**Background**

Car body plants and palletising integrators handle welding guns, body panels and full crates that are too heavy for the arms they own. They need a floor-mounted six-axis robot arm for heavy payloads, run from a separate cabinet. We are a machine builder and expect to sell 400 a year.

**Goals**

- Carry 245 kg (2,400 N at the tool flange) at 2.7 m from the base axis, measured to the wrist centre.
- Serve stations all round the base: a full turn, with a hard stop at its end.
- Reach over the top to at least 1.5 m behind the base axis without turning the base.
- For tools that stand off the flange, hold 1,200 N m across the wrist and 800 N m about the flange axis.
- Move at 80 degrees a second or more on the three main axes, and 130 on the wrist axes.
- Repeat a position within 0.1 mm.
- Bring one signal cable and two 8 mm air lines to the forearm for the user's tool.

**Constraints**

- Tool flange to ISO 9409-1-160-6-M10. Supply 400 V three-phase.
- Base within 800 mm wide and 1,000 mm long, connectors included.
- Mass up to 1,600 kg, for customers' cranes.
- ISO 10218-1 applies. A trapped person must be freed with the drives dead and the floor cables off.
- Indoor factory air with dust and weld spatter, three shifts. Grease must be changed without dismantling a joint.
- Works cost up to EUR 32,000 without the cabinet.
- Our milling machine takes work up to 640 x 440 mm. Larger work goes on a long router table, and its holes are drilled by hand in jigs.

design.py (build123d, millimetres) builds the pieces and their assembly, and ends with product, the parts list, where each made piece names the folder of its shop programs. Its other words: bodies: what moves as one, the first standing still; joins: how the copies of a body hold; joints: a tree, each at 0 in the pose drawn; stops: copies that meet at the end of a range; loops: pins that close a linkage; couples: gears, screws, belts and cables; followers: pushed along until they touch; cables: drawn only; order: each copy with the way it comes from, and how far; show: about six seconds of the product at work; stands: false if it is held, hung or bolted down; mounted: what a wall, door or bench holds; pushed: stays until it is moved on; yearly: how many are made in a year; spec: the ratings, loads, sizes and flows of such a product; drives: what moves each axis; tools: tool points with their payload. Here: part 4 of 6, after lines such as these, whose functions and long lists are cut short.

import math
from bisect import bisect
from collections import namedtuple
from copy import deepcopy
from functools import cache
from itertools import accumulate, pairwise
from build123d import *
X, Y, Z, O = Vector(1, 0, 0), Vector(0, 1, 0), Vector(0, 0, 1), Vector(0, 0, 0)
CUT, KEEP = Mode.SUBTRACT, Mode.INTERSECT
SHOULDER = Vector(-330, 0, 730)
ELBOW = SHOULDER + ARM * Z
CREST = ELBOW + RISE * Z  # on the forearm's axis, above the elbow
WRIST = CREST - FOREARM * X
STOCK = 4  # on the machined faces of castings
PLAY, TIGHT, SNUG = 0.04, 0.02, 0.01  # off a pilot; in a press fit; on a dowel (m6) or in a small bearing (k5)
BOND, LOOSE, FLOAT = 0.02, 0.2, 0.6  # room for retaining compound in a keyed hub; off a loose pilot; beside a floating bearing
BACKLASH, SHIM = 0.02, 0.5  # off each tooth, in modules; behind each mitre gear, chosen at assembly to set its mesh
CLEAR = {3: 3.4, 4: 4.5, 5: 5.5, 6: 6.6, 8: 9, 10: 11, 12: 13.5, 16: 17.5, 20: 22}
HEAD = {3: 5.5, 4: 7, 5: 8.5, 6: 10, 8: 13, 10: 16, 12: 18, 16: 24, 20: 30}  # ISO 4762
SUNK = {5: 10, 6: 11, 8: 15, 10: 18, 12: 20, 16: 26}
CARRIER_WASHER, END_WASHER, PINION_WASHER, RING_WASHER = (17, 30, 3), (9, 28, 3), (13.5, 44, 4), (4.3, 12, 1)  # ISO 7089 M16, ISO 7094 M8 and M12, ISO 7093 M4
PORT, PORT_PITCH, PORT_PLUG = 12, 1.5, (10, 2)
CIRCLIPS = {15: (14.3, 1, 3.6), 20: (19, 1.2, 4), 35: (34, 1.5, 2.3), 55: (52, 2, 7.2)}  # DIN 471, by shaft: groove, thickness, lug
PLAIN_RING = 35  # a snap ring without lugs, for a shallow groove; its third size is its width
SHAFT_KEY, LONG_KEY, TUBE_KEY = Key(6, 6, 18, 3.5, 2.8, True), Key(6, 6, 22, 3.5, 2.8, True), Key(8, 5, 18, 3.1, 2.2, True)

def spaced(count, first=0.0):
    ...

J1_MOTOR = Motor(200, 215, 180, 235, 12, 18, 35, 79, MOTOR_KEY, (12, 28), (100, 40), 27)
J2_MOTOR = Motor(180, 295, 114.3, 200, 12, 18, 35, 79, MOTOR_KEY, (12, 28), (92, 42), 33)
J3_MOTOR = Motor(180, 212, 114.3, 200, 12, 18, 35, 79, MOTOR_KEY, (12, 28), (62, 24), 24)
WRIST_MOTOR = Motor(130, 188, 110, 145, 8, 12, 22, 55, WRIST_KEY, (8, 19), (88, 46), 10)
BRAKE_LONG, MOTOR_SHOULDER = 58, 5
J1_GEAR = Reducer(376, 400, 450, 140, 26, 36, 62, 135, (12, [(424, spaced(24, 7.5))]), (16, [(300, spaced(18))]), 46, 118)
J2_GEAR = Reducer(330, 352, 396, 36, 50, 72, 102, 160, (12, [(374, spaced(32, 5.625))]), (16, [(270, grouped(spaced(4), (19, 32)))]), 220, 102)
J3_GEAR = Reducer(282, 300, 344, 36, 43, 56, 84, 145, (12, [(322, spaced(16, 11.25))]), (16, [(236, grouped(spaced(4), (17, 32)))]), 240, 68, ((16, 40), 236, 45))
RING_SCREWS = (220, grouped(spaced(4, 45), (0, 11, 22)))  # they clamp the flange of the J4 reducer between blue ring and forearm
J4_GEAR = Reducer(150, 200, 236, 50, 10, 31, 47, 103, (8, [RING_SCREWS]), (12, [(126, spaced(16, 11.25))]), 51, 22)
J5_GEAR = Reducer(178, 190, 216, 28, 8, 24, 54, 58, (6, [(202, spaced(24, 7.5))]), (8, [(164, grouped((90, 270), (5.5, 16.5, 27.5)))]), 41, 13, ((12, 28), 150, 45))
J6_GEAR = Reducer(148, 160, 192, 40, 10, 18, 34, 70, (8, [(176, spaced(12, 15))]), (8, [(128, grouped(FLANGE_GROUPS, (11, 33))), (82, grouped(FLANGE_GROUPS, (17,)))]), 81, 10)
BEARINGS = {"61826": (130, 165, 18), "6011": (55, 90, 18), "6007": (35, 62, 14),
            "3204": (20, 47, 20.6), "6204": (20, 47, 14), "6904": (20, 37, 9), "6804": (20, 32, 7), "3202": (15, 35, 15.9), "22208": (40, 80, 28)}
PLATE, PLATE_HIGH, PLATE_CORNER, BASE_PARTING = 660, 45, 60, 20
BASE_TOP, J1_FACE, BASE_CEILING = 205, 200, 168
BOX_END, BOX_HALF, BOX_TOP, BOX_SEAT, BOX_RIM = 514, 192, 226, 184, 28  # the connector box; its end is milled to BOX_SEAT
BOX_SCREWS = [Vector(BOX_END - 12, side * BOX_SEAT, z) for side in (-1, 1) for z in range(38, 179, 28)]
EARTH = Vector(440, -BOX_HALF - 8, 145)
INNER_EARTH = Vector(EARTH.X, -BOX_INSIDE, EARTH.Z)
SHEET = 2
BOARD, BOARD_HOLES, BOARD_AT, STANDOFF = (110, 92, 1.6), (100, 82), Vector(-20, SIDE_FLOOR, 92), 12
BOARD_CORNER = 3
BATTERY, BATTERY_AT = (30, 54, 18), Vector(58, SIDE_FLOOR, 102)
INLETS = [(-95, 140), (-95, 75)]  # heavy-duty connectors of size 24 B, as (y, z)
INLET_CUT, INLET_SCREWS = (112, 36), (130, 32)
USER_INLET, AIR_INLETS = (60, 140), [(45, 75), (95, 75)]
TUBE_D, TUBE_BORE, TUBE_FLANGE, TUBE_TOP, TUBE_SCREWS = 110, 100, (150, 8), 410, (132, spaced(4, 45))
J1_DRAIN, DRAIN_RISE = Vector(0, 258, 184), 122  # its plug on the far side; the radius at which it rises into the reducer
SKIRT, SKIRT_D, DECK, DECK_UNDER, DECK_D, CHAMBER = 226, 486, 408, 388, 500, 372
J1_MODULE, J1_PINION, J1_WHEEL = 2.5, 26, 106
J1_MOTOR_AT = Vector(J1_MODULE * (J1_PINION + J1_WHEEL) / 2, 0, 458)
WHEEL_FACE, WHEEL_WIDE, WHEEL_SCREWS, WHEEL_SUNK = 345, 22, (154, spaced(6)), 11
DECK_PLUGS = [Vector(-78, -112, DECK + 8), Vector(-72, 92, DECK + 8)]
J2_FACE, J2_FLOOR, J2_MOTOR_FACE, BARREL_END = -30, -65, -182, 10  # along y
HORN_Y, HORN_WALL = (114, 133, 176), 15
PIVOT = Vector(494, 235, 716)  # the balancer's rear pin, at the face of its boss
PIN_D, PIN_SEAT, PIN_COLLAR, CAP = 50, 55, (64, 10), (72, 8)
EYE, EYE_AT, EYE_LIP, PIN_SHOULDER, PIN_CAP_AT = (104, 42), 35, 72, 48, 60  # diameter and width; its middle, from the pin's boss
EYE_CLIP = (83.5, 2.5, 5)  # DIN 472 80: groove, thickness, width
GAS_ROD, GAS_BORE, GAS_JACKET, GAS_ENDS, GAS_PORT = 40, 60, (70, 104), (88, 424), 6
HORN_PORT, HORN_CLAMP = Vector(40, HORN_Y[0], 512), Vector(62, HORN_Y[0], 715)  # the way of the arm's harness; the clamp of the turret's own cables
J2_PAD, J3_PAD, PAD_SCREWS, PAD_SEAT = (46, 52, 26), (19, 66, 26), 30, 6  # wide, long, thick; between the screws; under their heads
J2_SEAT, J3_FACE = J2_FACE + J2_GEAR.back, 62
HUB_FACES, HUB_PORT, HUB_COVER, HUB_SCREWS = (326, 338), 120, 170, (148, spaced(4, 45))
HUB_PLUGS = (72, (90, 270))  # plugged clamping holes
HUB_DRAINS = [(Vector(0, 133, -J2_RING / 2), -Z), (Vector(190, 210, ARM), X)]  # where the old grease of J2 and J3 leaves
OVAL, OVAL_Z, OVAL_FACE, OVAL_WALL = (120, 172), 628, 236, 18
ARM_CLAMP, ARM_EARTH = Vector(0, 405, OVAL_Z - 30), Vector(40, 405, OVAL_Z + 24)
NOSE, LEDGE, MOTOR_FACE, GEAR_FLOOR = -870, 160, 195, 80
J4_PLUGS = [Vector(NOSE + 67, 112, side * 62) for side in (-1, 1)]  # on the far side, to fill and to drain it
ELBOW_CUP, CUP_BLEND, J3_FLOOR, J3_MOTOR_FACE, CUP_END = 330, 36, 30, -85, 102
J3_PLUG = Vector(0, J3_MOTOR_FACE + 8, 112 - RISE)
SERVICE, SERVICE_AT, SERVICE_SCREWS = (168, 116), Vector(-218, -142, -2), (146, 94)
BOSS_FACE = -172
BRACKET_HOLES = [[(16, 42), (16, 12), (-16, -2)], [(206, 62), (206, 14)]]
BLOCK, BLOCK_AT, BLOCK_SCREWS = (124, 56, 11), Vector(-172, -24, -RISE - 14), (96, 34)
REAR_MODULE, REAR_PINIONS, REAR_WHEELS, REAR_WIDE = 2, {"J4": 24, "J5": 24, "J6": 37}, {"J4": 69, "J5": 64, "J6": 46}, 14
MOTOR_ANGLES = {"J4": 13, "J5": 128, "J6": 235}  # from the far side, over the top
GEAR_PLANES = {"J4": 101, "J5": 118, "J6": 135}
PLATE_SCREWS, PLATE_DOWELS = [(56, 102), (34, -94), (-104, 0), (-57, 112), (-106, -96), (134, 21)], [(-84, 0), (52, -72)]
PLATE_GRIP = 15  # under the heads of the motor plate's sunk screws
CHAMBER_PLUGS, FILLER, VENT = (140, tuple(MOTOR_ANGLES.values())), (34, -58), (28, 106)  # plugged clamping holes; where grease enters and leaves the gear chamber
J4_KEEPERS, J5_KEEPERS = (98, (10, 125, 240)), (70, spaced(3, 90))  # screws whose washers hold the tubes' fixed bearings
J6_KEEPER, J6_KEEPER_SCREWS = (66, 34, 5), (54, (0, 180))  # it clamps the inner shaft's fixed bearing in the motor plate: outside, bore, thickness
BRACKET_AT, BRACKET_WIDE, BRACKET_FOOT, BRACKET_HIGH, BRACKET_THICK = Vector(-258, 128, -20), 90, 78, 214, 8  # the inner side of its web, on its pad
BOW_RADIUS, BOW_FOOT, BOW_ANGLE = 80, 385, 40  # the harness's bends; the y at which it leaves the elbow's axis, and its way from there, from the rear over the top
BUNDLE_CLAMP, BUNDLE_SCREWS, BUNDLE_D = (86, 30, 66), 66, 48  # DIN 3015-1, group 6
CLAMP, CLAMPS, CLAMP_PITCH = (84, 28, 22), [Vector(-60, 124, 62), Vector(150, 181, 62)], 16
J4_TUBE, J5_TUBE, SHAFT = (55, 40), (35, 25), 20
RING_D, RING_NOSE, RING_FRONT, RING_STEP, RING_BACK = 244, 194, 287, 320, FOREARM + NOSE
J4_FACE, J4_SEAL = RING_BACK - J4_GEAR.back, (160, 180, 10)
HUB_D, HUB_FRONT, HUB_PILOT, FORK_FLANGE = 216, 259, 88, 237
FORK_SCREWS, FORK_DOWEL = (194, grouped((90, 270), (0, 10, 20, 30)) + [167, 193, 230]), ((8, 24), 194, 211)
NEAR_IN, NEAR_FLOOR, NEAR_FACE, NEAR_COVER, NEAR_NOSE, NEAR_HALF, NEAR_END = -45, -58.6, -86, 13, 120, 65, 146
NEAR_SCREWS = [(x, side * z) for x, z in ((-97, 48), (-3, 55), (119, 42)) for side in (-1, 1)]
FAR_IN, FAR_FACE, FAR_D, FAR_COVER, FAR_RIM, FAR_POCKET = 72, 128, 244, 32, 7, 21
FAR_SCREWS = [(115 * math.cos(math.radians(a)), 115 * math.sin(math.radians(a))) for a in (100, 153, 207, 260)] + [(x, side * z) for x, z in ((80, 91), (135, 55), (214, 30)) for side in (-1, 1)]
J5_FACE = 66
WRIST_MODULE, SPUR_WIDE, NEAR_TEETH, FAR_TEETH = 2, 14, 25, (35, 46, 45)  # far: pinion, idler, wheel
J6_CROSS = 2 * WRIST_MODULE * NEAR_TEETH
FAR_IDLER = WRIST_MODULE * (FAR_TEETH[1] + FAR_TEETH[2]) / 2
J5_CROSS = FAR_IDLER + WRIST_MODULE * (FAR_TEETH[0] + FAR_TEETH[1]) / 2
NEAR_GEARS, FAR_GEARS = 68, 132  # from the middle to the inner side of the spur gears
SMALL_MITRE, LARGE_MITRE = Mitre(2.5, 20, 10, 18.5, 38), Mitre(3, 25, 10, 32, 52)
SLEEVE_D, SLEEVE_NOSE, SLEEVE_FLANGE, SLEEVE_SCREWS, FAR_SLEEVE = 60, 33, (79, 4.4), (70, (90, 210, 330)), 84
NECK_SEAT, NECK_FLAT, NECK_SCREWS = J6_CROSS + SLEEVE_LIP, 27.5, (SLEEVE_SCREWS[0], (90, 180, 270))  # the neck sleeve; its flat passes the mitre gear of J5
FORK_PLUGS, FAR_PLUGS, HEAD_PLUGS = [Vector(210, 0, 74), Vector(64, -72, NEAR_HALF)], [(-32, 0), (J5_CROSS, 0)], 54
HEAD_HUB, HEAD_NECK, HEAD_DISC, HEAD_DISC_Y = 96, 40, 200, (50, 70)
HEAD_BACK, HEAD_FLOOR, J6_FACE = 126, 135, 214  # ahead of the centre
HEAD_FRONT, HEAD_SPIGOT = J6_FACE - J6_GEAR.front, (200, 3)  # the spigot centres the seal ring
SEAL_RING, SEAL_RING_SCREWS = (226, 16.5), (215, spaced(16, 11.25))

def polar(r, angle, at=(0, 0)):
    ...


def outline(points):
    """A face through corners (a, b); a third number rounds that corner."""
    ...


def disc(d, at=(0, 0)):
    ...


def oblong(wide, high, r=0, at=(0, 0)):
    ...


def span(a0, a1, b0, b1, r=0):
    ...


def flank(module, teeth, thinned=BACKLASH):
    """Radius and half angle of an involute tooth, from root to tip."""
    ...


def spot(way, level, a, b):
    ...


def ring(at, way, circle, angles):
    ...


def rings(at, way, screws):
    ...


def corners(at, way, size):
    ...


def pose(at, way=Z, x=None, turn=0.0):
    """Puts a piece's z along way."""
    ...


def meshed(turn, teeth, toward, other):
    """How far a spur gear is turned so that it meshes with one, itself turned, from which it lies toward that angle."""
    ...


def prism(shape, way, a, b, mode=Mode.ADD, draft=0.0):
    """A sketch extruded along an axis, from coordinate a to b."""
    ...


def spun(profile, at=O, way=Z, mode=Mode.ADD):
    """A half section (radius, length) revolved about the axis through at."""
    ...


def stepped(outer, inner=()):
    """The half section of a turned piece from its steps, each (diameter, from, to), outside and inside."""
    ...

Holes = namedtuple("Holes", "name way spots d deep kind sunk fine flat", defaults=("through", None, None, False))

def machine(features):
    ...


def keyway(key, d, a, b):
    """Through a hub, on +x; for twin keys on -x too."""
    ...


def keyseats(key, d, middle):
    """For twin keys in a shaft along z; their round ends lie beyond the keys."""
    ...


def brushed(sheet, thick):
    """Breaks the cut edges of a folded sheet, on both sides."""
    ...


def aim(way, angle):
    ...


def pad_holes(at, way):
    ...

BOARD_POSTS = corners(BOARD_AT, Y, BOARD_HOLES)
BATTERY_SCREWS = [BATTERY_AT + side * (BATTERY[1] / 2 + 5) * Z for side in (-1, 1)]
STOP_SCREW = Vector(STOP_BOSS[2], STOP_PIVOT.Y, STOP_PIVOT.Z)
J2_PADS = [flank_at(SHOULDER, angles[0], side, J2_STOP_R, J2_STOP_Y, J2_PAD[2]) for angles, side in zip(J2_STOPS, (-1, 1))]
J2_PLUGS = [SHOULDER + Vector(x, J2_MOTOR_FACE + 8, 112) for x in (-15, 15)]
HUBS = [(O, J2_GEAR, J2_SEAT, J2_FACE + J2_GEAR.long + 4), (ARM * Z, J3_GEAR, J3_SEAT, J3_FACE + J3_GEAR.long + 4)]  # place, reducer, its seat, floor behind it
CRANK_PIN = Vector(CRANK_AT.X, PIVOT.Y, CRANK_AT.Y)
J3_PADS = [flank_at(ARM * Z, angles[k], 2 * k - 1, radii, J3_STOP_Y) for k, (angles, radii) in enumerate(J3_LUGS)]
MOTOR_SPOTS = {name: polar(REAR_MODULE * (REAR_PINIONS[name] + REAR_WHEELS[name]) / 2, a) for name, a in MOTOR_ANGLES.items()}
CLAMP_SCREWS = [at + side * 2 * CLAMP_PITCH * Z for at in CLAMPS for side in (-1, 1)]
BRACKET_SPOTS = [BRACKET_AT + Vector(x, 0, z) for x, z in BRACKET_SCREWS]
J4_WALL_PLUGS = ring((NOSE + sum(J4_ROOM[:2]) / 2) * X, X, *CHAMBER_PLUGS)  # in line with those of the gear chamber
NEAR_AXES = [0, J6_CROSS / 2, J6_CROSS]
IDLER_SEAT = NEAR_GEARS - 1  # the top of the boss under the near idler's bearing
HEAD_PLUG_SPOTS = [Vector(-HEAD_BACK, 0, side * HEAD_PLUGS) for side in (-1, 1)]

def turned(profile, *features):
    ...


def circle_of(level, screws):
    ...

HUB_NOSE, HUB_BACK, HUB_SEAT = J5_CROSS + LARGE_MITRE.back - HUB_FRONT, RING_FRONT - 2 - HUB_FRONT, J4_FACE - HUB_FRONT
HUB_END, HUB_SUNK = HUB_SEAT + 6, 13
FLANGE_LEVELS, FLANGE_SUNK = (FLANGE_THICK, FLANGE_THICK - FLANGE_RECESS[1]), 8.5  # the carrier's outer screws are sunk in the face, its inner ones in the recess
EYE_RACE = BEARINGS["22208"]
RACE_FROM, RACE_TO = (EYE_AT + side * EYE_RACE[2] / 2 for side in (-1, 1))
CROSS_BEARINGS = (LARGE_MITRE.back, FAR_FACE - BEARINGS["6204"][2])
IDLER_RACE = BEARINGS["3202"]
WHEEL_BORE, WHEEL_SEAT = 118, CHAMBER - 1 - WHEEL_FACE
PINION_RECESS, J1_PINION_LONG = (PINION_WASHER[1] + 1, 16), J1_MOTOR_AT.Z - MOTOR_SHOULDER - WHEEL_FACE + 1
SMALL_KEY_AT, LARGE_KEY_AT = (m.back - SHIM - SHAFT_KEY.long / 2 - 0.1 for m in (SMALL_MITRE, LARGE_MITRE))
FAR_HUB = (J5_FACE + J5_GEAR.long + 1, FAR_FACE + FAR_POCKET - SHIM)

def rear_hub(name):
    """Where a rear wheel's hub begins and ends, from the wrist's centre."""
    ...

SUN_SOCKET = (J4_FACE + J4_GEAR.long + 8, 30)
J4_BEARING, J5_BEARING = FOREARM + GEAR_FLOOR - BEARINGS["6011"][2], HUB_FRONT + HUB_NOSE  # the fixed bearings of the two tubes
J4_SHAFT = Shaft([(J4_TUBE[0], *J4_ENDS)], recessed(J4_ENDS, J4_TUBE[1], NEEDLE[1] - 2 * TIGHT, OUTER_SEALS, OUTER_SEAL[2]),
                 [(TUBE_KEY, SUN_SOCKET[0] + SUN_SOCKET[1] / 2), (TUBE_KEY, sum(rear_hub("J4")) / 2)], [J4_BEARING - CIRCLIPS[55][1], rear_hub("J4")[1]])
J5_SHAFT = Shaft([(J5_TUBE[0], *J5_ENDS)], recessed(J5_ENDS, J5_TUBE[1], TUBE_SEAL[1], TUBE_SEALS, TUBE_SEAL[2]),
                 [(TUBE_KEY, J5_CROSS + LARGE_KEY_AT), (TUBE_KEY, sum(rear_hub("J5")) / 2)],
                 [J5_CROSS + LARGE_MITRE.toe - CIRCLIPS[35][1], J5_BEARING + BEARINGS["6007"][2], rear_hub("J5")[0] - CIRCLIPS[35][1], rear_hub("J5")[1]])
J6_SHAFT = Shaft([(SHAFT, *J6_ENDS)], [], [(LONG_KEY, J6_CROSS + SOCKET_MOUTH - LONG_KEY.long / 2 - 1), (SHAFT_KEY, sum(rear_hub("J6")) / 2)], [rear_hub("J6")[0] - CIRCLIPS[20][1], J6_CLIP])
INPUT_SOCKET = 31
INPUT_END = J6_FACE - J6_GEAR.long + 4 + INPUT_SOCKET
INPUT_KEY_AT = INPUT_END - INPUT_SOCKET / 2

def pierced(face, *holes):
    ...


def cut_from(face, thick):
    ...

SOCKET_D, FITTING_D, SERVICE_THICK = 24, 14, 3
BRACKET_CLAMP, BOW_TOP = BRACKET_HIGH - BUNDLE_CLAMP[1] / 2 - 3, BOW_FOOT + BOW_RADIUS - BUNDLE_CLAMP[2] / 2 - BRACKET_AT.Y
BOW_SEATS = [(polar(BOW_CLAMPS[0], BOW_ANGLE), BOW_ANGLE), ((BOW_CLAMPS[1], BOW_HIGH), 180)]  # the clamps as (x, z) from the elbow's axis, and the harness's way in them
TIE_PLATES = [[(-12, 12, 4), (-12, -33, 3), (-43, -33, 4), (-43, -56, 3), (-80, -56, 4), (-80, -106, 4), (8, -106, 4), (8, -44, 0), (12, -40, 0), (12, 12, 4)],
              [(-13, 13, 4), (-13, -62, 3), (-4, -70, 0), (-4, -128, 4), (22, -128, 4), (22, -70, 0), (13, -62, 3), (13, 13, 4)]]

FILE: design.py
def tie_plate_flat(k):
    upper = BRACKET_HOLES[k][0]
    return pierced(outline(TIE_PLATES[k]), *[disc(CLEAR[8], (x - upper[0], z - upper[1])) for x, z in BRACKET_HOLES[k]])


def make_front_tie_plate():
    return cut_from(tie_plate_flat(0), SERVICE_THICK)


def make_rear_tie_plate():
    return cut_from(tie_plate_flat(1), SERVICE_THICK)


# The connector plate: x is the base's y, y its z; the two lips fold toward the base.
LIP_HOLE, LIP_SCREWS = 6, [[p for p in BOX_SCREWS if p.Y * side > 0] for side in (-1, 1)]
PANEL, LIP = span(-BOX_SEAT + 8, BOX_SEAT - 8, BASE_PARTING + 4, BOX_TOP - 6, 14), (BASE_PARTING + 10, 186, BOX_RIM - 2)


def panel_holes():
    return [*[oblong(*INLET_CUT, 3, at) for at in INLETS], *[disc(CLEAR[4], (at[0] + p.X, at[1] + p.Y)) for at in INLETS for p in corners(O, Z, INLET_SCREWS)],
            disc(SOCKET_D + 0.4, USER_INLET), *[disc(FITTING_D + 0.4, at) for at in AIR_INLETS]]


def make_connector_plate():
    with BuildPart() as p:
        a, b = BOX_SEAT, BOX_SEAT + SHEET
        prism(outline([(-b, -LIP[2]), (-a, -LIP[2]), (-a, 0, SHEET), (a, 0, SHEET), (a, -LIP[2]), (b, -LIP[2]), (b, SHEET, 2 * SHEET), (-b, SHEET, 2 * SHEET)]), Y, *LIP[:2])
        extrude(PANEL, SHEET, dir=Z)
        brushed(p, SHEET)
        for hole in panel_holes():
            extrude(hole, SHEET, dir=Z, mode=CUT)
        for at in LIP_SCREWS[0]:
            prism(disc(LIP_HOLE, (at.Z, at.X - BOX_END)), X, -b - 1, b + 1, CUT)
    return p.part


def make_oval_cover():
    """Its skirt stands in the arm's window, and two tongues with barbs catch behind the wall."""
    stadium = lambda grow: oblong(OVAL[0] + 2 * grow, OVAL[1] + 2 * grow, OVAL[0] / 2 + grow)
    with BuildPart() as p:
        prism(stadium(2.5), Z, 0, 3)
        fillet(p.faces().sort_by(Axis.Z)[-1].edges(), 2)
        add(Solid.make_loft([stadium(-0.2).outer_wire(), Pos(0, 0, -8) * stadium(-0.4).outer_wire()]))
        add(Solid.make_loft([stadium(-3.2).outer_wire(), Pos(0, 0, -8) * stadium(-3).outer_wire()]), mode=CUT)
        hook = OVAL_WALL + 0.3
        for side in (-1, 1):
            half = [(3, -8), (0.4, -8), (0.4, -hook), (-0.8, -hook - 0.2), (1, -hook - 6), (2.7, -hook - 6)]
            add(Solid.make_loft([Wire.make_polygon([(side * (OVAL[0] / 2 - back), end * (22 + z / 50), z) for back, z in half]) for end in (-1, 1)]))
    return p.part


def make_board():
    """Brake release and encoder battery board. Its buttons are for a rescue, with the side cover off: one enables, and one for each axis releases, J1 steadily and the others in short pulses."""
    return cut_from(pierced(oblong(*BOARD[:2], BOARD_CORNER), *[disc(3.2, (p.X, p.Y)) for p in corners(O, Z, BOARD_HOLES)]), BOARD[2])


# ================================================================ bought pieces
@cache
def screw(m, long):
    with BuildPart() as p:
        spun([(0, -long), (m / 2 - 0.1 * m, -long), (m / 2, 0.1 * m - long), (m / 2, 0), (HEAD[m] / 2, 0), (HEAD[m] / 2, 0.9 * m), (HEAD[m] / 2 - 0.1 * m, m), (0, m)])
        prism(outline([polar({3: 2.5, 4: 3, 5: 4, 6: 5, 8: 6, 10: 8, 12: 10, 16: 14, 20: 17}[m] / math.sqrt(3), a) for a in spaced(6)]), Z, 0.45 * m, m, CUT)
    return p.part


@cache
def bush(bore, d, high):
    return turned([(bore / 2, 0), (d / 2, 0), (d / 2, high), (bore / 2, high)])


@cache
def bearing(name):
    bore, d, wide = BEARINGS[name]
    race, rim = (bore + 0.32 * (d - bore)) / 2, (d - 0.28 * (d - bore)) / 2
    raceway = lambda play: [(race + play, wide / 3 + play), (race - 0.8 + play, wide / 3 + play), (race - 0.8 + play, 2 * wide / 3 - play), (race + play, 2 * wide / 3 - play)]
    return (turned([(bore / 2, 0), (race, 0), *raceway(0), (race, wide), (bore / 2, wide)]),
            turned([(race + 0.05, 0.3), (rim, 0.3), (rim, 0), (d / 2, 0), (d / 2, wide), (rim, wide), (rim, wide - 0.3), (race + 0.05, wide - 0.3), *raceway(0.05)[::-1]]))


def lip_seal(bore, d, high):
    return turned([(d / 2, 0), (d / 2, high), (bore / 2 + 1, high), (bore / 2, 0.35 * high), (bore / 2, 0.25 * high), (bore / 2 + 2, 0.2 * high), (bore / 2 + 3, high - 2), (d / 2 - 2, high - 2), (d / 2 - 2, 0)])


@cache
def parallel_key(key):
    with BuildPart() as p:
        prism(oblong(key.wide, key.long), X, 0, key.high)
    return p.part


@cache
def circlip(d):
    floor, thick, lug = CIRCLIPS[d]
    with BuildPart() as p:
        prism(disc(floor + 2 * lug) if d == PLAIN_RING else disc(floor + 1.1 * lug, (0, -0.15 * lug)), Z, 0, thick)
        for side in (-1, 1) if d != PLAIN_RING else ():
            prism(disc(lug, (side * 0.7 * lug, (floor + 0.7 * lug) / 2)), Z, 0, thick)
            prism(disc(0.35 * lug, (side * 0.7 * lug, (floor + 0.9 * lug) / 2)), Z, 0, thick, CUT)
        prism(span(-0.15 * lug, 0.15 * lug, 0, d), Z, 0, thick, CUT)
        prism(disc(floor), Z, 0, thick, CUT)
    return p.part


def dowel(d, long):
    return turned(stepped([(d + SNUG, 0, long)]))


def relieved_dowel(d, long, shank, play=PLAY):
    """Its shank is pressed in. The head bears only on two lands, toward +y and -y: it clocks a joint that a pilot or a round dowel centres, and leaves its own radius free."""
    r, land = d / 2, d / 10
    with BuildPart() as p:
        spun(stepped([(d + SNUG, 0, shank), (d - play, shank, long)]))
        for side in (-1, 1):
            prism(outline([(side * land, r), (side * 0.7 * r, 0), (side * land, -r), (side * d, -r), (side * d, r)]), Z, shank, long, CUT)
    return p.part


def eye_circlip():
    floor, thick, wide = EYE_CLIP
    return cut_from((disc(floor) - disc(floor - 2 * wide - 3, (0, 1.5)) - span(-6, 6, -floor, 0)).face(), thick)


def motor_section(m, less=0):
    square = oblong(m.frame - 4 - less, m.frame - 4 - less) & disc(1.08 * m.frame - less)
    return square.face().cut(*[disc(HEAD[m.screw] + 8, polar(m.circle / 2, a)) for a in spaced(4, 45)]).faces().sort_by(SortBy.AREA)[-1]


# The large motors have a power socket (M40) and an encoder socket (M17); the wrist motors have one for both at the back.
def power_socket(m):
    return Vector(m.frame / 2 + 14, 0, BRAKE_LONG + 26 - m.long)


def encoder_socket(m):
    return Vector(0, 0, -m.long - m.cap[1] - 22) if m is WRIST_MOTOR else Vector(m.cap[0] / 2 + 12, 0, -m.long - m.cap[1] / 2)


@cache
def motor(m):
    """Stator, brake, encoder and rotor of a servo motor. Its flange lies on z = 0, its sockets face +x."""
    back, r, core = BRAKE_LONG - m.long, m.shaft / 2 + 2.5, 0.27 * m.frame
    with BuildPart() as stator:
        prism(oblong(m.frame, m.frame, 0.09 * m.frame), Z, -m.flange, 0)
        prism(disc(m.pilot - PLAY), Z, 0, 4)
        prism(motor_section(m), Z, back, -m.flange)
        for way in (X, -X, Y, -Y):
            prism(oblong(0.3 * m.frame, -back - m.flange - 16, 3, (0, (back - m.flange) / 2)), way, sum(way) * (m.frame / 2 - 4), sum(way) * m.frame / 2)
        if m is not WRIST_MOTOR:
            prism(oblong(48, 48, 4, (0, power_socket(m).Z)), X, m.frame / 2 - 3, m.frame / 2 + 3)
            spun([(0, -14), (POWER_PLUG[0] / 2, -14), (POWER_PLUG[0] / 2, 0), (0, 0)], power_socket(m), X)
        spun([(0, 5), (r + 0.03, 5), (r + 0.03, -m.flange - 10), (core + 0.8, -m.flange - 10), (core + 0.8, back + 14), (r + 0.03, back + 14), (r + 0.03, back - 1), (0, back - 1)], mode=CUT)
        machine([Holes("screws", -Z, ring(-m.flange * Z, Z, m.circle, spaced(4, 45)), CLEAR[m.screw], m.flange + 1)])
    with BuildPart() as brake:
        prism(motor_section(m, 2), Z, -m.long + 10, back)
        spun([(0, -m.long), (0.46 * m.frame, -m.long, 4), (0.475 * m.frame, 10 - m.long), (0, 10 - m.long)])
        for a in spaced(4, 22.5):
            prism(disc(9, polar(0.4 * m.frame, a)), Z, 2 - m.long, -m.long - 2)
        spun([(0, back + 1), (r + 1, back + 1), (r + 1, back - 22), (core + 9, back - 22), (core + 9, back - 32), (9, back - 32), (9, -m.long - 1), (0, -m.long - 1)], mode=CUT)
    with BuildPart() as encoder:
        d, high = m.cap
        spun([(0, -m.long), (d / 2, -m.long), (d / 2 - 3, -m.long - high, 6), (0, -m.long - high)])
        pin, way = (11.5, -Z) if m is WRIST_MOTOR else (8.5, X)
        spun([(0, -26), (pin, -26), (pin, 0), (0, 0)], encoder_socket(m), way)
        spun([(0, 1 - m.long), (24, 1 - m.long), (24, 8 - m.long - high), (0, 8 - m.long - high)], mode=CUT)
    with BuildPart() as rotor:
        spun([(0, m.reach), (m.shaft / 2 - 1, m.reach), (m.shaft / 2, m.reach - 1), (m.shaft / 2, MOTOR_SHOULDER), (r, MOTOR_SHOULDER), (r, -m.flange - 10.1), (core, -m.flange - 10.1), (core, back + 14.1), (r, back + 14.1),
              (r, back - 23), (core + 7, back - 23), (core + 7, back - 31), (7, back - 31), (7, -m.long - 8), (21, -m.long - 8), (21, -m.long - 11), (0, -m.long - 11)])
        prism(oblong(m.key.wide - PLAY, m.key.long, m.key.wide / 2 - PLAY / 2, (0, m.reach - 4 - m.key.long / 2)), X, 0, m.shaft / 2 + m.key.high - m.key.shaft)
        machine([Holes("end", Z, [m.reach * Z], *m.end, "tapped")])
    return stator.part, brake.part, encoder.part, rotor.part


def reducer(g):
    r, collar = g.carrier / 2 - PLAY / 2, (g.begins + 8, g.long - 8)
    with BuildPart() as case:
        spun(stepped([(g.body - PLAY, g.begins, g.front), (g.flange - PLAY, g.front, g.back), (g.body - PLAY, g.back, g.long)],
                     [(2 * r + 0.1, g.begins, collar[0] - 0.05), (2 * r + 5.1, collar[0] - 0.05, collar[1] + 0.05), (2 * r + 0.1, collar[1] + 0.05, g.long)]))
        if g in (J2_GEAR, J3_GEAR):
            spun([(g.bore / 2, g.long + 0.2), (r + 2, g.long + 0.2), (r + 2, g.long), (r + 8, g.long), (r + 8, g.long + 1.5), (g.bore / 2, g.long + 1.5)])
            machine([Holes("grease", Z, ring((g.long + 1.5) * Z, Z, r, spaced(4)), 0.6 * r, 2)])
        machine([Holes("screws", Z, rings(g.back * Z, Z, g.case_screws), CLEAR[g.case_screws[0]], g.back - g.front + 0.1)])
    with BuildPart() as carrier:
        spun(stepped([(2 * r, 0, collar[0]), (2 * r + 5, *collar), (2 * r, collar[1], g.long)], [(g.bore, 0, g.long - 24), (g.bore + 8.1, g.long - 24, g.long - 12), (g.bore, g.long - 12, g.long)]))
        machine([Holes("screws", -Z, rings(O, Z, g.face_screws), g.face_screws[0], 2.2 * g.face_screws[0], "tapped")])
        if g.dowel:
            (d, long), circle, angle = g.dowel
            machine([Holes("dowel", -Z, ring(O, Z, circle, [-angle]), d - SNUG, long / 2, "blind")])
        if g is J1_GEAR:
            machine([Holes("grease", -Z, [DRAIN_RISE * Y], 12, g.long + 1)])
    return case.part, carrier.part


def gear_stem(g, a, b):
    """Steps of an input gear in its carrier, where a collar holds it."""
    return [(g.bore - 0.1, a, g.long - 23.95), (g.bore + 8, g.long - 23.95, g.long - 12.05), (g.bore - 0.1, g.long - 12.05, b)]


def stem_seat(g):
    """From the carrier's face to where the end screw of an input gear bears."""
    return g.long - 12


def input_gear(g, m, face, motor_face):
    """The input gear of J2 or J3. A screw through its whole length draws its keyed socket onto the end of the motor's shaft, and it goes in with the motor."""
    mouth, floor = motor_face - face + 9, motor_face - face + m.reach
    with BuildPart() as p:
        spun(stepped([(54, mouth, floor + 12), (g.bore - 0.1, floor + 12, g.long + 1)], [(m.shaft + BOND, mouth, floor), (CLEAR[12], floor, stem_seat(g)), (SUNK[12], stem_seat(g), g.long + 1)]))
        keyway(m.key, m.shaft, mouth - 1, floor)
    return p.part


def j1_sun():
    face = WHEEL_FACE - J1_FACE
    with BuildPart() as p:
        spun(stepped([*gear_stem(J1_GEAR, 90, J1_GEAR.long + 1), (174, J1_GEAR.long + 1, face), (WHEEL_BORE - PLAY, face, face + 5)], [(TUBE_D + 3, 90, face + 5)]))
        machine([Holes("screws", Z, ring(face * Z, Z, *WHEEL_SCREWS), 8, 10, "tapped through")])
    return p.part


def j4_sun():
    mouth, floor = SUN_SOCKET[0] + SUN_SOCKET[1] - J4_FACE, SUN_SOCKET[0] - 1 - J4_FACE
    with BuildPart() as p:
        spun(stepped([*gear_stem(J4_GEAR, 50, J4_GEAR.long + 2), (70, J4_GEAR.long + 2, mouth)], [(39, 50, floor), (J4_TUBE[0] + PLAY, floor, mouth)]))
        keyway(TUBE_KEY, J4_TUBE[0], floor, mouth + 1)
    return p.part


J5_INPUT_KEY = sum(FAR_HUB) / 2


def j5_input():
    shoulder, end = FAR_HUB[0] - J5_FACE, FAR_FACE + FAR_POCKET + BEARINGS["6804"][2] - J5_FACE
    return turned(stepped([*gear_stem(J5_GEAR, 16, shoulder), (SHAFT, shoulder, end)]), *keyseats(LONG_KEY, SHAFT, J5_INPUT_KEY - J5_FACE))


def j6_input():
    floor, mouth = J6_FACE - INPUT_END - 1, J6_FACE - INPUT_END + INPUT_SOCKET - 1
    with BuildPart() as p:
        spun(stepped(gear_stem(J6_GEAR, 16, mouth), [(0, 16, floor), (SHAFT, floor, mouth)]))
        keyway(LONG_KEY, SHAFT, floor, mouth + 1)
    return p.part


@cache
def mitre_gear(m, bore, key):
    """A catalogue mitre gear; the apex of its cone is the origin."""
    r, root = m.module * m.teeth / 2, math.sqrt(0.5)
    toe, virtual = 1 - m.face * root / r, m.teeth / root
    on_cone = lambda rise, k=1: ((r + rise * root) * k, (r - rise * root) * k)
    rows = [(at - r / root, half / root) for at, half in flank(m.module, virtual)]
    rows = [(rows[0][0] - 0.3, rows[0][1]), *rows[1:]]
    def tooth(k):
        corner = lambda rise, half: Vector(on_cone(rise, k)[0], on_cone(rise, k)[0] * math.tan(math.radians(half)), on_cone(rise, k)[1])
        left, right = [corner(rise, -half) for rise, half in rows], [corner(rise, half) for rise, half in rows[::-1]]
        return Wire([Edge.make_three_point_arc(left[0], left[2], left[3]), Edge.make_line(left[3], right[0]), Edge.make_three_point_arc(right[0], right[1], right[3]), Edge.make_line(right[3], left[0])])
    foot, hub, back = -1.25 * m.module, bore / 2 + 7, m.back - SHIM
    with BuildPart() as p:
        spun([(bore / 2, m.toe), (on_cone(foot, toe)[0] - 1.5, m.toe), on_cone(foot, toe), on_cone(foot), on_cone(foot - 3), (hub, on_cone(foot - 3)[1]), (hub, back), (bore / 2, back)])
        one = Solid.make_loft([tooth(toe + 0.004), tooth(0.994)], ruled=True)
        add([Rot(0, 0, a) * one for a in spaced(m.teeth)])
        keyway(key, bore, 0, m.back + 1)
    return p.part


BALANCER_Y = PIVOT.Y + EYE_AT
BALANCER_WAY = (SHOULDER + CRANK_PIN - PIVOT).normalized()
BALANCER_LONG = (SHOULDER + CRANK_PIN - PIVOT).length


def balancer_eye(z):
    race, bore, (floor, thick, _) = EYE_RACE[2] / 2, EYE_RACE[1] / 2 - TIGHT / 2, EYE_CLIP
    prism(disc(EYE[0], (0, z)), X, -EYE[1] / 2, EYE[1] / 2)
    spun([(0, -EYE[1]), (EYE_LIP / 2, -EYE[1]), (EYE_LIP / 2, -race), (bore, -race), (bore, race), (floor / 2, race), (floor / 2, race + thick + 0.1), (bore + 0.1, race + thick + 0.1),
          (bore + 0.1, EYE[1]), (0, EYE[1])], z * Z, X, CUT)


def balancer():
    """Cylinder and rod of the gas spring, along z from the rear eye"""
    stem, bore, (liner, jacket), (a, b) = GAS_ROD / 2, GAS_BORE / 2, (d / 2 for d in GAS_JACKET), GAS_ENDS
    with BuildPart() as cylinder:
        spun([(0, 44), (20, 44), (20, 58), (24, 68), (60, 76, 8), (60, 440, 8), (34, 446), (34, 462), (0, 462)])
        balancer_eye(0)
        spun([(0, a), (bore, a), (bore, b - GAS_PORT), (liner, b - GAS_PORT), (liner, a), (jacket, a), (jacket, b), (stem + 0.03, b), (stem + 0.03, 470), (0, 470)], mode=CUT)
    with BuildPart() as rod:
        spun([(0, 96), (bore - 0.03, 96), (bore - 0.03, 128), (stem, 128), (stem, BALANCER_LONG - 44), (0, BALANCER_LONG - 44)])
        balancer_eye(BALANCER_LONG)
    return cylinder.part, rod.part


def angle_plug(thread, d, neck, box):
    """A right-angle circular plug; it screws onto a socket that ends at z = 0, and its cable leaves toward +x."""
    with BuildPart() as p:
        spun([(thread / 2, -8), (d / 2, -8), (d / 2, 4), (d / 2 - 3, 6), (d / 2 - 3, neck + 2), (0, neck + 2), (0, 0), (thread / 2, 0)])
        prism(oblong(box[0], box[0], 0.15 * box[0]), Z, neck, neck + box[1])
        spun([(0, 0), (0.42 * box[1], 0), (0.42 * box[1], box[0] / 2 + 12, 2), (0, box[0] / 2 + 12)], (neck + box[1] / 2) * Z, X)
    return p.part


POWER_PLUG, ENCODER_PLUG, HYBRID_PLUG = (40, 46, 7, (42, 36)), (17, 22, 6, (20, 18)), (23, 44, 28, (54, 34))

def inlet():
    """Bulkhead housing of size 24 B with its insert and two locking levers."""
    with BuildPart() as p:
        prism(oblong(140, 44, 4), Z, 0, 7)
        prism(oblong(120, 43, 4), Z, 7, 28)
        prism(oblong(110, 34, 2), Z, 12, 28, CUT)
        prism(oblong(104, 30, 2), Z, -16, 22)
        for side in (-1, 1):
            prism(span(side * 38, side * 62, -25, 25, 2), Z, 14, 24)
        machine([Holes("screws", -Z, corners(O, Z, INLET_SCREWS), 4, 7.1, "tapped through")])
    return p.part


def bulkhead(thread, flange, nose, bore):
    """A socket or air fitting that a nut holds in a plate."""
    with BuildPart() as p:
        spun([(0, -16), (thread / 2, -16), (thread / 2, 0), (nose[0] / 2, 0), (nose[0] / 2, nose[1], 1), (bore / 2, nose[1]), (bore / 2, 4), (0, 4)])
        prism(flange, Z, 0, 4)
    return p.part


def hexagon(flats):
    return outline([polar(flats / math.sqrt(3), a) for a in spaced(6)])


def thin_nut(thread, flats):
    return cut_from(pierced(hexagon(flats), disc(thread)), 5)


def screw_plug():
    long, proud = PORT_PLUG
    with BuildPart() as p:
        spun(stepped([(PORT, proud - long, proud)]))
        prism(hexagon(6), Z, proud - 5, proud, CUT)
    return p.part


def standoff():
    with BuildPart() as p:
        prism(hexagon(5.5), Z, 0, STANDOFF)
        prism(disc(3), Z, -6, 0)
        prism(disc(3), Z, STANDOFF - 7, STANDOFF, CUT)
    return p.part


@cache
def thumb_screw():
    """DIN 464 M5 x 10; it opens the side cover by hand."""
    return turned([(0, -10), (2, -10), (2.5, -9.5), (2.5, 0), (5, 0), (5, 7.5), (10, 7.5), (10, 11.5), (0, 11.5)])


def battery():
    with BuildPart() as p:
        prism(oblong(*BATTERY[:2], 3), Z, 0, BATTERY[2])
        prism(pierced(oblong(12, BATTERY[1] + 18, 3), *[disc(CLEAR[3], (0, p.Z - BATTERY_AT.Z)) for p in BATTERY_SCREWS]), Z, 0, 2)
    return p.part


def cable_bush(hole):
    return turned([(hole / 2 - 4, -18), (hole / 2, -18), (hole / 2, 0), (hole / 2 + 5, 0), (hole / 2 + 5, 4), (hole / 2 - 4, 4)])


def harness_clamp():
    with BuildPart() as p:
        prism(oblong(*CLAMP[:2], 3), Z, 0, CLAMP[2])
        for k in (-1, 0, 1):
            prism(disc(13, (k * CLAMP_PITCH, CLAMP[2] / 2)), Y, -CLAMP[1], CLAMP[1], CUT)
        machine([Holes("screws", Z, [Vector(side * 2 * CLAMP_PITCH, 0, CLAMP[2]) for side in (-1, 1)], CLEAR[6], CLAMP[2] + 1, sunk=(SUNK[6], 6))])
    return p.part


def bundle_clamp():
    with BuildPart() as p:
        prism(oblong(*BUNDLE_CLAMP[:2], 3), Z, 0, BUNDLE_CLAMP[2])
        prism(disc(BUNDLE_D, (0, BUNDLE_CLAMP[2] / 2)), Y, -BUNDLE_CLAMP[1], BUNDLE_CLAMP[1], CUT)
        machine([Holes("screws", Z, [Vector(side * BUNDLE_SCREWS / 2, 0, BUNDLE_CLAMP[2]) for side in (-1, 1)], CLEAR[6], BUNDLE_CLAMP[2] + 1, sunk=(SUNK[6], 6))])
    return p.part


def grommet(hole, wall):
    return turned([(hole / 2 - 6, -4), (hole / 2 + 4, -4), (hole / 2 + 4, 0), (hole / 2, 0), (hole / 2, wall), (hole / 2 + 4, wall), (hole / 2 + 4, wall + 4), (hole / 2 - 6, wall + 4)])


# ================================================================ where things stand
def up(z):
    return Pos(0, 0, z)


J1_TURN = meshed(0, J1_WHEEL, 0, J1_PINION)
REAR_TURNS = {name: meshed(180 * (name == "J6"), REAR_WHEELS[name], angle, REAR_PINIONS[name]) for name, angle in MOTOR_ANGLES.items()}
NEAR_TURN, FAR_TURN = 180 / SMALL_MITRE.teeth, 180 / LARGE_MITRE.teeth
FAR_IDLER_TURN = meshed(FAR_TURN, FAR_TEETH[0], 180, FAR_TEETH[1])
# Each motor: its type, the middle of its flange, where its shaft, its sockets and its key point, the link that carries it.
MOTORS = {"J1": (J1_MOTOR, J1_MOTOR_AT, -Z, -X, aim(Z, J1_TURN), "turret"),
          "J2": (J2_MOTOR, SHOULDER + J2_MOTOR_FACE * Y, Y, -Z, X, "turret"),
          "J3": (J3_MOTOR, ELBOW + J3_MOTOR_FACE * Y, Y, -X, X, "forearm"),
          **{name: (WRIST_MOTOR, CREST + spot(X, MOTOR_FACE, *at), -X, Y, aim(X, REAR_TURNS[name]), "forearm") for name, at in MOTOR_SPOTS.items()}}
MOTOR_AT = {name: pose(at, way, side) for name, (_, at, way, side, _, _) in MOTORS.items()}
ROTOR_AT = {name: pose(at, way, key) for name, (_, at, way, _, key, _) in MOTORS.items()}
POWER_AT = {name: MOTOR_AT[name] * pose(power_socket(MOTORS[name][0]), X, leaves) for name, leaves in (("J1", -Z), ("J2", -Y), ("J3", Z))}
SIGNAL_AT = {**{name: MOTOR_AT[name] * pose(encoder_socket(MOTORS[name][0]), X, leaves) for name, leaves in (("J1", -Z), ("J2", -Y), ("J3", Y))},
             **{name: MOTOR_AT[name] * pose(encoder_socket(WRIST_MOTOR), -Z) for name in MOTOR_SPOTS}}
# Each reducer: its type, the middle of its carrier's face, the way into it.
REDUCERS = {"J1": (J1_GEAR, J1_FACE * Z, Z), "J2": (J2_GEAR, SHOULDER + J2_FACE * Y, Y), "J3": (J3_GEAR, ELBOW + J3_FACE * Y, Y),
            "J4": (J4_GEAR, WRIST + J4_FACE * X, X), "J5": (J5_GEAR, WRIST + J5_FACE * Y, Y), "J6": (J6_GEAR, WRIST - J6_FACE * X, X)}
REDUCER_AT = {name: pose(at, way) for name, (_, at, way) in REDUCERS.items()}
PINION_AT = {"J1": pose(Vector(J1_MOTOR_AT.X, 0, WHEEL_FACE - 1), Z, MOTORS["J1"][4]),
             **{name: pose(CREST + spot(X, GEAR_PLANES[name] - 1, *at), X, MOTORS[name][4]) for name, at in MOTOR_SPOTS.items()}}
TUBE_AT, SHAFT_AT, INPUT_AT = pose(WRIST, X, Y), pose(WRIST, X, -Y), pose(WRIST, -X, -Y)
NECK_AT = SHAFT_AT * up(J6_CROSS)
NEAR_AT = [pose(WRIST + x * X, -Y, aim(Y, NEAR_TURN)) for x in (J6_CROSS, 0)]
NEAR_IDLER_AT = pose(WRIST + NEAR_AXES[1] * X, -Y, aim(Y, meshed(NEAR_TURN, NEAR_TEETH, 180, NEAR_TEETH)))
FAR_AT = pose(WRIST + J5_CROSS * X, Y, aim(Y, FAR_TURN))
FAR_IDLER_AT = pose(WRIST + Vector(FAR_IDLER, FAR_GEARS + SPUR_WIDE, 0), -Y, aim(Y, FAR_IDLER_TURN))
IDLER_PIN_AT, IDLER_STUD_AT = NEAR_IDLER_AT * up(IDLER_SEAT), FAR_IDLER_AT * up(IDLER_SEAT - NEAR_GEARS)
FAR_WHEEL_AT = pose(WRIST, Y, aim(Y, meshed(FAR_IDLER_TURN, FAR_TEETH[1], 180, FAR_TEETH[2])))
PINS = [PIVOT, SHOULDER + CRANK_PIN]
CAPS = [(PINS[0] + PIN_CAP_AT * Y, Y), (PINS[1] + PIN_CAP_AT * Y, Y), (Vector(PIVOT.X, HORN_Y[0] + 5, PIVOT.Z), -Y), (PINS[1] - (PIN_SEAT + 1) * Y, -Y)]
BALANCER_AT = pose(Vector(PIVOT.X, BALANCER_Y, PIVOT.Z), BALANCER_WAY, Y)
PANEL_AT, SERVICE_PLATE_AT = pose(BOX_END * X, X), pose(CREST + SERVICE_AT, -Y)
HUB_COVER_AT = [pose(at + face * Y, Y) for at, face in zip((SHOULDER, ELBOW), HUB_FACES)]
BUNDLE_AT = CREST + BRACKET_AT + Vector(BUNDLE_CLAMP[2] / 2, BRACKET_CLAMP, 0)  # the middle of the harness in the bracket's clamp
BOW_AT = [(ELBOW + spot(Y, BOW_FOOT + BOW_RADIUS, *at), aim(Y, way)) for at, way in BOW_SEATS]  # the same in the bow's clamps, with its way
BUNDLE_CLAMPS = [pose(HORN_CLAMP, -Y), pose(BUNDLE_AT - BUNDLE_CLAMP[2] / 2 * X, X, Z), *[pose(at - BUNDLE_CLAMP[2] / 2 * Y, Y, way.cross(Y)) for at, way in BOW_AT], pose(SHOULDER + ARM_CLAMP, -Y)]
EARTHS = [pose(EARTH, -Y), pose(INNER_EARTH, Y), pose(SHOULDER + ARM_EARTH, -Y)]
PADS = {"shoulder": J2_PADS, "elbow": [(SHOULDER + at, way) for at, way in J3_PADS]}
# The mitre gears with an end screw: place, type, the way to the apex, body.
MITRES = {"neck mitre": (NECK_AT, SMALL_MITRE, -X, "J6 shaft"), "near mitre": (NEAR_AT[0], SMALL_MITRE, Y, "J6 cross shaft"), "trunnion mitre": (NEAR_AT[1], SMALL_MITRE, Y, "J6 trunnion shaft"),
          "head mitre": (INPUT_AT, SMALL_MITRE, X, "J6 input"), "far mitre": (FAR_AT, LARGE_MITRE, -Y, "J5 cross shaft")}


def pad_at(at, way):
    return pose(at, way, Y.cross(way))


# Bearings: size, place, the pieces that carry the inner and the outer ring.
BEARING_SEATS = [
    ("61826", up(CHAMBER - 1), "Centre gear-1", "Turret-1"),
    ("6011", TUBE_AT * up(J4_BEARING), "J4 tube-1", "Forearm-1"),
    ("6007", TUBE_AT * up(J5_BEARING), "J5 tube-1", "Output hub-1"),
    ("6904", pose(CREST + LEDGE * X, X), "J6 shaft-1", "Motor plate-1"),
    ("3204", NECK_AT * up(SMALL_MITRE.back), "Neck shaft-1", "Neck sleeve-1"),
    ("3204", NEAR_AT[0] * up(SMALL_MITRE.back), "Near pinion-1", "Bearing sleeve-1"),
    ("3204", NEAR_AT[1] * up(SMALL_MITRE.back), "Near pinion-2", "Bearing sleeve-2"),
    ("3204", INPUT_AT * up(SMALL_MITRE.back), "Input shaft-1", "Head sleeve-1"),
    ("3202", IDLER_PIN_AT, "Idler pin-1", "Near idler-1"),
    ("3202", IDLER_STUD_AT, "Idler stud-1", "Far idler-1"),
    *[("6204", FAR_AT * up(at), "Far pinion-1", "Cross sleeve-1") for at in CROSS_BEARINGS],
    ("6804", FAR_WHEEL_AT * up(FAR_FACE + FAR_POCKET), "J5 input gear-1", "Far cover-1"),
    *[("22208", pose(at + RACE_FROM * Y, Y), pin, eye) for at, pin, eye in zip(PINS, ("Balancer pin-1", "Balancer pin-2"), ("Balancer cylinder-1", "Balancer rod-1"))],
]
# Pairs of keys, by what they drive: type, the shaft's diameter and place, their middle, the shaft.
LONG_SHAFTS = [(J4_SHAFT, TUBE_AT, "J4 tube"), (J5_SHAFT, TUBE_AT, "J5 tube"), (J6_SHAFT, SHAFT_AT, "J6 shaft")]
KEY_SEATS = {**{f"{name} {end}": (key, s.outer[0][0], place, at, name) for s, place, name in LONG_SHAFTS for end, (key, at) in zip(("front", "rear"), s.keys)},
             **{what: (SHAFT_KEY, SHAFT, place, LARGE_KEY_AT if m is LARGE_MITRE else SMALL_KEY_AT, name)
                for (what, (place, m, _, _)), name in zip(MITRES.items(), ("Neck shaft", "Near pinion-1", "Near pinion-2", "Input shaft", "Far pinion"))},
             "J6 input": (LONG_KEY, SHAFT, INPUT_AT, INPUT_KEY_AT, "Input shaft"), "far wheel": (LONG_KEY, SHAFT, FAR_WHEEL_AT, J5_INPUT_KEY, "J5 input gear")}
KEY_AT = {what: [place * Rot(0, 0, turn) * Pos(d / 2 - key.shaft, 0, at) for turn in (0, 180)] for what, (key, d, place, at, _) in KEY_SEATS.items()}
# Circlips: size, place, shaft.
CLIP_SEATS = [*[(s.outer[0][0], place * up(at), name) for s, place, name in LONG_SHAFTS for at in s.clips], (IDLER_RACE[0], IDLER_STUD_AT * up(IDLER_RACE[2]), "Idler stud")]
# Shims on the 20 mm shafts, by what they lie behind: place, body.
SHIMS = {**{what: (place * up(m.back - SHIM), body) for what, (place, m, _, body) in MITRES.items()},
         "J6 gear": (SHAFT_AT * up(rear_hub("J6")[1]), "J6 shaft"), "far wheel": (FAR_WHEEL_AT * up(FAR_HUB[1]), "J5 input")}
# Screw plugs, by where they are: their seats, the way that these face, body.
PLUGS = {"J1 drain": ([J1_DRAIN], Y, "base"), "deck": (DECK_PLUGS, Z, "turret"), "shoulder": (J2_PLUGS, -Y, "turret"),
         "hubs": ([p for at, _, _, floor in HUBS for p in ring(SHOULDER + at + (floor + 16) * Y, Y, *HUB_PLUGS)], Y, "lower arm"),
         **{f"{name} drain": ([SHOULDER + at], way, "lower arm") for name, (at, way) in zip(("J2", "J3"), HUB_DRAINS)},
         "elbow": ([CREST + J3_PLUG], -Y, "forearm"), "chamber": (ring(CREST + (GEAR_FLOOR + STOCK) * X, X, *CHAMBER_PLUGS), X, "forearm"),
         "J4": ([CREST + at for at in J4_PLUGS], Y, "forearm"), "J4 wall": ([CREST + at for at in J4_WALL_PLUGS], -X, "forearm"),
         "motor plate": ([CREST + spot(X, MOTOR_FACE, *at) for at in (FILLER, VENT)], X, "forearm"),
         "fork": ([WRIST + at for at in FORK_PLUGS], Z, "wrist"), "far cover": ([WRIST + spot(Y, FAR_FACE + FAR_COVER, *at) for at in FAR_PLUGS], Y, "wrist"),
         "head": ([WRIST + at for at in HEAD_PLUG_SPOTS], X, "head")}


def case_screws(name, from_back):
    g, at, way = REDUCERS[name]
    return rings(at + way * (g.back if from_back else g.front), way, g.case_screws), way if from_back else -way


def face_screws(name, grip):
    g, at, way = REDUCERS[name]
    return rings(at - way * grip, way, g.face_screws), -way


def motor_screws(name):
    m, at, way = MOTORS[name][:3]
    return ring(at - way * m.flange, way, m.circle, spaced(4, 45)), -way


def stem_screw(name):
    g, at, way = REDUCERS[name]
    return [at + stem_seat(g) * way], way


def clamp_screws(k):
    place = BUNDLE_CLAMPS[k]
    return [(place * Pos(side * BUNDLE_SCREWS / 2, 0, BUNDLE_CLAMP[2] - 6)).position for side in (-1, 1)], place.z_axis.direction


# Screws, ISO 4762, grade 12.9, set with thread locker. What they hold: size, length, where their heads bear, the way that these face, body.
SCREWS = {
    "J1 carrier": (16, 60, *face_screws("J1", J1_FACE - BASE_CEILING), "base"),
    "cable tube": (6, 20, circle_of(BASE_CEILING - TUBE_FLANGE[1], TUBE_SCREWS), -Z, "base"),
    "near lip": (5, 10, [p - SHEET * Y for p in LIP_SCREWS[0]], -Y, "base"),
    "far lip": (5, 10, [p + SHEET * Y for p in LIP_SCREWS[1]], Y, "base"),
    "inlets": (4, 8, [p for at in INLETS for p in corners(spot(X, BOX_END, *at), X, INLET_SCREWS)], -X, "base"),
    "earth": (8, 16, [EARTH - 1.6 * Y], -Y, "base"),
    "earth lead": (8, 16, [INNER_EARTH + 1.6 * Y], Y, "base"),
    "board": (3, 8, [p - (STANDOFF + BOARD[2]) * Y for p in BOARD_POSTS], -Y, "base"),
    "battery": (3, 8, [p - 2 * Y for p in BATTERY_SCREWS], -Y, "base"),
    "stop pin": (20, 100, [STOP_SCREW], X, "base"),
    "centre gear": (8, 20, circle_of(WHEEL_FACE + WHEEL_WIDE - WHEEL_SUNK, WHEEL_SCREWS), Z, "centre gear"),
    "J1 case": (12, 45, *case_screws("J1", False), "turret"),
    "J1 motor": (12, 35, *motor_screws("J1"), "turret"),
    "J1 pinion": (12, 45, [PINION_AT["J1"].position + (PINION_RECESS[1] - PINION_WASHER[2]) * Z], -Z, "J1 rotor"),
    "horn clamp": (6, 70, *clamp_screws(0), "turret"),
    **{f"{name} pad {k + 1}": (6, 16, pad_holes(at + PAD_SEAT * way, way).spots, way, body) for name, body in (("shoulder", "turret"), ("elbow", "lower arm")) for k, (at, way) in enumerate(PADS[name])},
    "J2 carrier": (16, 60, *face_screws("J2", J2_FACE - J2_FLOOR - 2), "turret"),
    "J2 motor": (12, 35, *motor_screws("J2"), "turret"),
    "J2 pinion": (12, 240, *stem_screw("J2"), "J2 rotor"),
    "rear eye": (10, 20, [CAPS[0][0] + 3 * Y], Y, "turret"),
    "rear pin": (10, 80, [CAPS[2][0] - 3 * Y], -Y, "turret"),
    "front eye": (10, 20, [CAPS[1][0] + 3 * Y], Y, "lower arm"),
    "front pin": (10, 20, [CAPS[3][0] - 3 * Y], -Y, "lower arm"),
    "J2 case": (12, 50, *case_screws("J2", False), "lower arm"),
    "J3 case": (12, 45, *case_screws("J3", False), "lower arm"),
    "hub covers": (6, 12, [p for at, face in zip((SHOULDER, ELBOW), HUB_FACES) for p in ring(at + (face + SERVICE_THICK) * Y, Y, *HUB_SCREWS)], Y, "lower arm"),
    "arm clamp": (6, 70, *clamp_screws(4), "lower arm"),
    "arm earth": (8, 16, [SHOULDER + ARM_EARTH - 1.6 * Y], -Y, "lower arm"),
    "J3 carrier": (16, 60, *face_screws("J3", J3_FACE - J3_FLOOR - 2 + CARRIER_WASHER[2]), "forearm"),
    "J3 motor": (12, 35, *motor_screws("J3"), "forearm"),
    "J3 pinion": (12, 220, *stem_screw("J3"), "J3 rotor"),
    "J4 keepers": (4, 10, ring(CREST + (GEAR_FLOOR + RING_WASHER[2]) * X, X, *J4_KEEPERS), X, "forearm"),
    "blue ring": (8, 55, ring(WRIST + (RING_STEP + 8) * X, X, *RING_SCREWS), -X, "forearm"),
    "motor plate": (8, 30, [CREST + spot(X, LEDGE + PLATE_GRIP, *at) for at in PLATE_SCREWS], X, "forearm"),
    "J6 keeper": (5, 20, ring(CREST + (LEDGE + PLATE_GRIP) * X, X, *J6_KEEPER_SCREWS), X, "forearm"),
    **{f"{name} motor": (8, 25, *motor_screws(name), "forearm") for name in MOTOR_SPOTS},
    **{f"{name} pinion": (8, long, [PINION_AT[name].position - END_WASHER[2] * X], -X, f"{name} rotor") for name, long in zip(MOTOR_SPOTS, (60, 40, 25))},
    "service plate": (5, 12, corners(CREST + SERVICE_AT - SERVICE_THICK * Y, Y, SERVICE_SCREWS), -Y, "forearm"),
    "tie plates": (8, 16, [CREST + spot(Y, BOSS_FACE - SERVICE_THICK, *at) for pair in BRACKET_HOLES for at in pair], -Y, "forearm"),
    "harness clamps": (6, 25, [CREST + at + (CLAMP[2] - 6) * Y for at in CLAMP_SCREWS], Y, "forearm"),
    "harness bracket": (8, 20, [CREST + at + BRACKET_THICK * Y for at in BRACKET_SPOTS], Y, "forearm"),
    "bracket clamp": (6, 70, *clamp_screws(1), "forearm"),
    **{f"{name} bow clamp": (6, 70, *clamp_screws(k), "forearm") for k, name in ((2, "inner"), (3, "outer"))},
    "elbow block": (8, 20, corners(CREST + BLOCK_AT - BLOCK[2] * X, X, BLOCK_SCREWS), -X, "forearm"),
    "J4 carrier": (12, 70, *face_screws("J4", HUB_SEAT - HUB_SUNK), "wrist"),
    "J5 keepers": (4, 10, ring(WRIST + (J5_BEARING - RING_WASHER[2]) * X, X, *J5_KEEPERS), -X, "wrist"),
    "neck sleeve": (4, 10, ring(WRIST + (NECK_SEAT + SLEEVE_FLANGE[1]) * X, X, *NECK_SCREWS), X, "wrist"),
    **{what: (8, 16, [(place * up(m.toe - END_WASHER[2])).position], way, body) for what, (place, m, way, body) in MITRES.items()},
    "idler stud": (8, 20, [WRIST + Vector(FAR_IDLER, FAR_FACE + FAR_COVER + END_WASHER[2], 0)], Y, "wrist"),
    "fork": (8, 35, ring(WRIST + FORK_FLANGE * X, X, *FORK_SCREWS), -X, "wrist"),
    "sleeves": (4, 10, [p for x in NEAR_AXES[::2] for p in ring(WRIST + Vector(x, NEAR_FLOOR - SLEEVE_FLANGE[1], 0), Y, *SLEEVE_SCREWS)], -Y, "wrist"),
    "near cover": (5, 16, [WRIST + spot(Y, NEAR_FACE - NEAR_COVER + 6, *at) for at in NEAR_SCREWS], -Y, "wrist"),
    "J5 case": (6, 45, *case_screws("J5", True), "wrist"),
    "far cover": (5, 16, [WRIST + spot(Y, FAR_FACE + FAR_RIM, *at) for at in FAR_SCREWS], Y, "wrist"),
    "J5 carrier": (8, 30, *face_screws("J5", J5_FACE - HEAD_DISC_Y[0] - 1), "head"),
    "head sleeve": (4, 10, ring(WRIST - (HEAD_FLOOR + SLEEVE_FLANGE[1]) * X, X, *SLEEVE_SCREWS), -X, "head"),
    "J6 case": (8, 30, *case_screws("J6", False), "head"),
    "seal ring": (6, 16, ring(WRIST - (HEAD_FRONT + SEAL_RING[1] - 9.5) * X, X, *SEAL_RING_SCREWS), -X, "head"),
    **{f"J6 {name}": (8, long, ring(WRIST - (J6_FACE + level - FLANGE_SUNK) * X, X, *circle), -X, "flange") for name, long, level, circle in zip(("outer", "inner"), (30, 20), FLANGE_LEVELS, J6_GEAR.face_screws[1])},
}
# Washers: size, the screws that have them.
WASHERS = {"Carrier washer": (CARRIER_WASHER, ["J3 carrier"]), "Pinion washer": (PINION_WASHER, ["J1 pinion"]), "Keeper washer": (RING_WASHER, ["J4 keepers", "J5 keepers"]),
           "End washer": (END_WASHER, [*[f"{name} pinion" for name in MOTOR_SPOTS], *MITRES, "idler stud"])}


def screws(m, long):
    return [pose(p, way) * screw(m, long) for size, length, spots, way, _ in SCREWS.values() if (size, length) == (m, long) for p in spots]
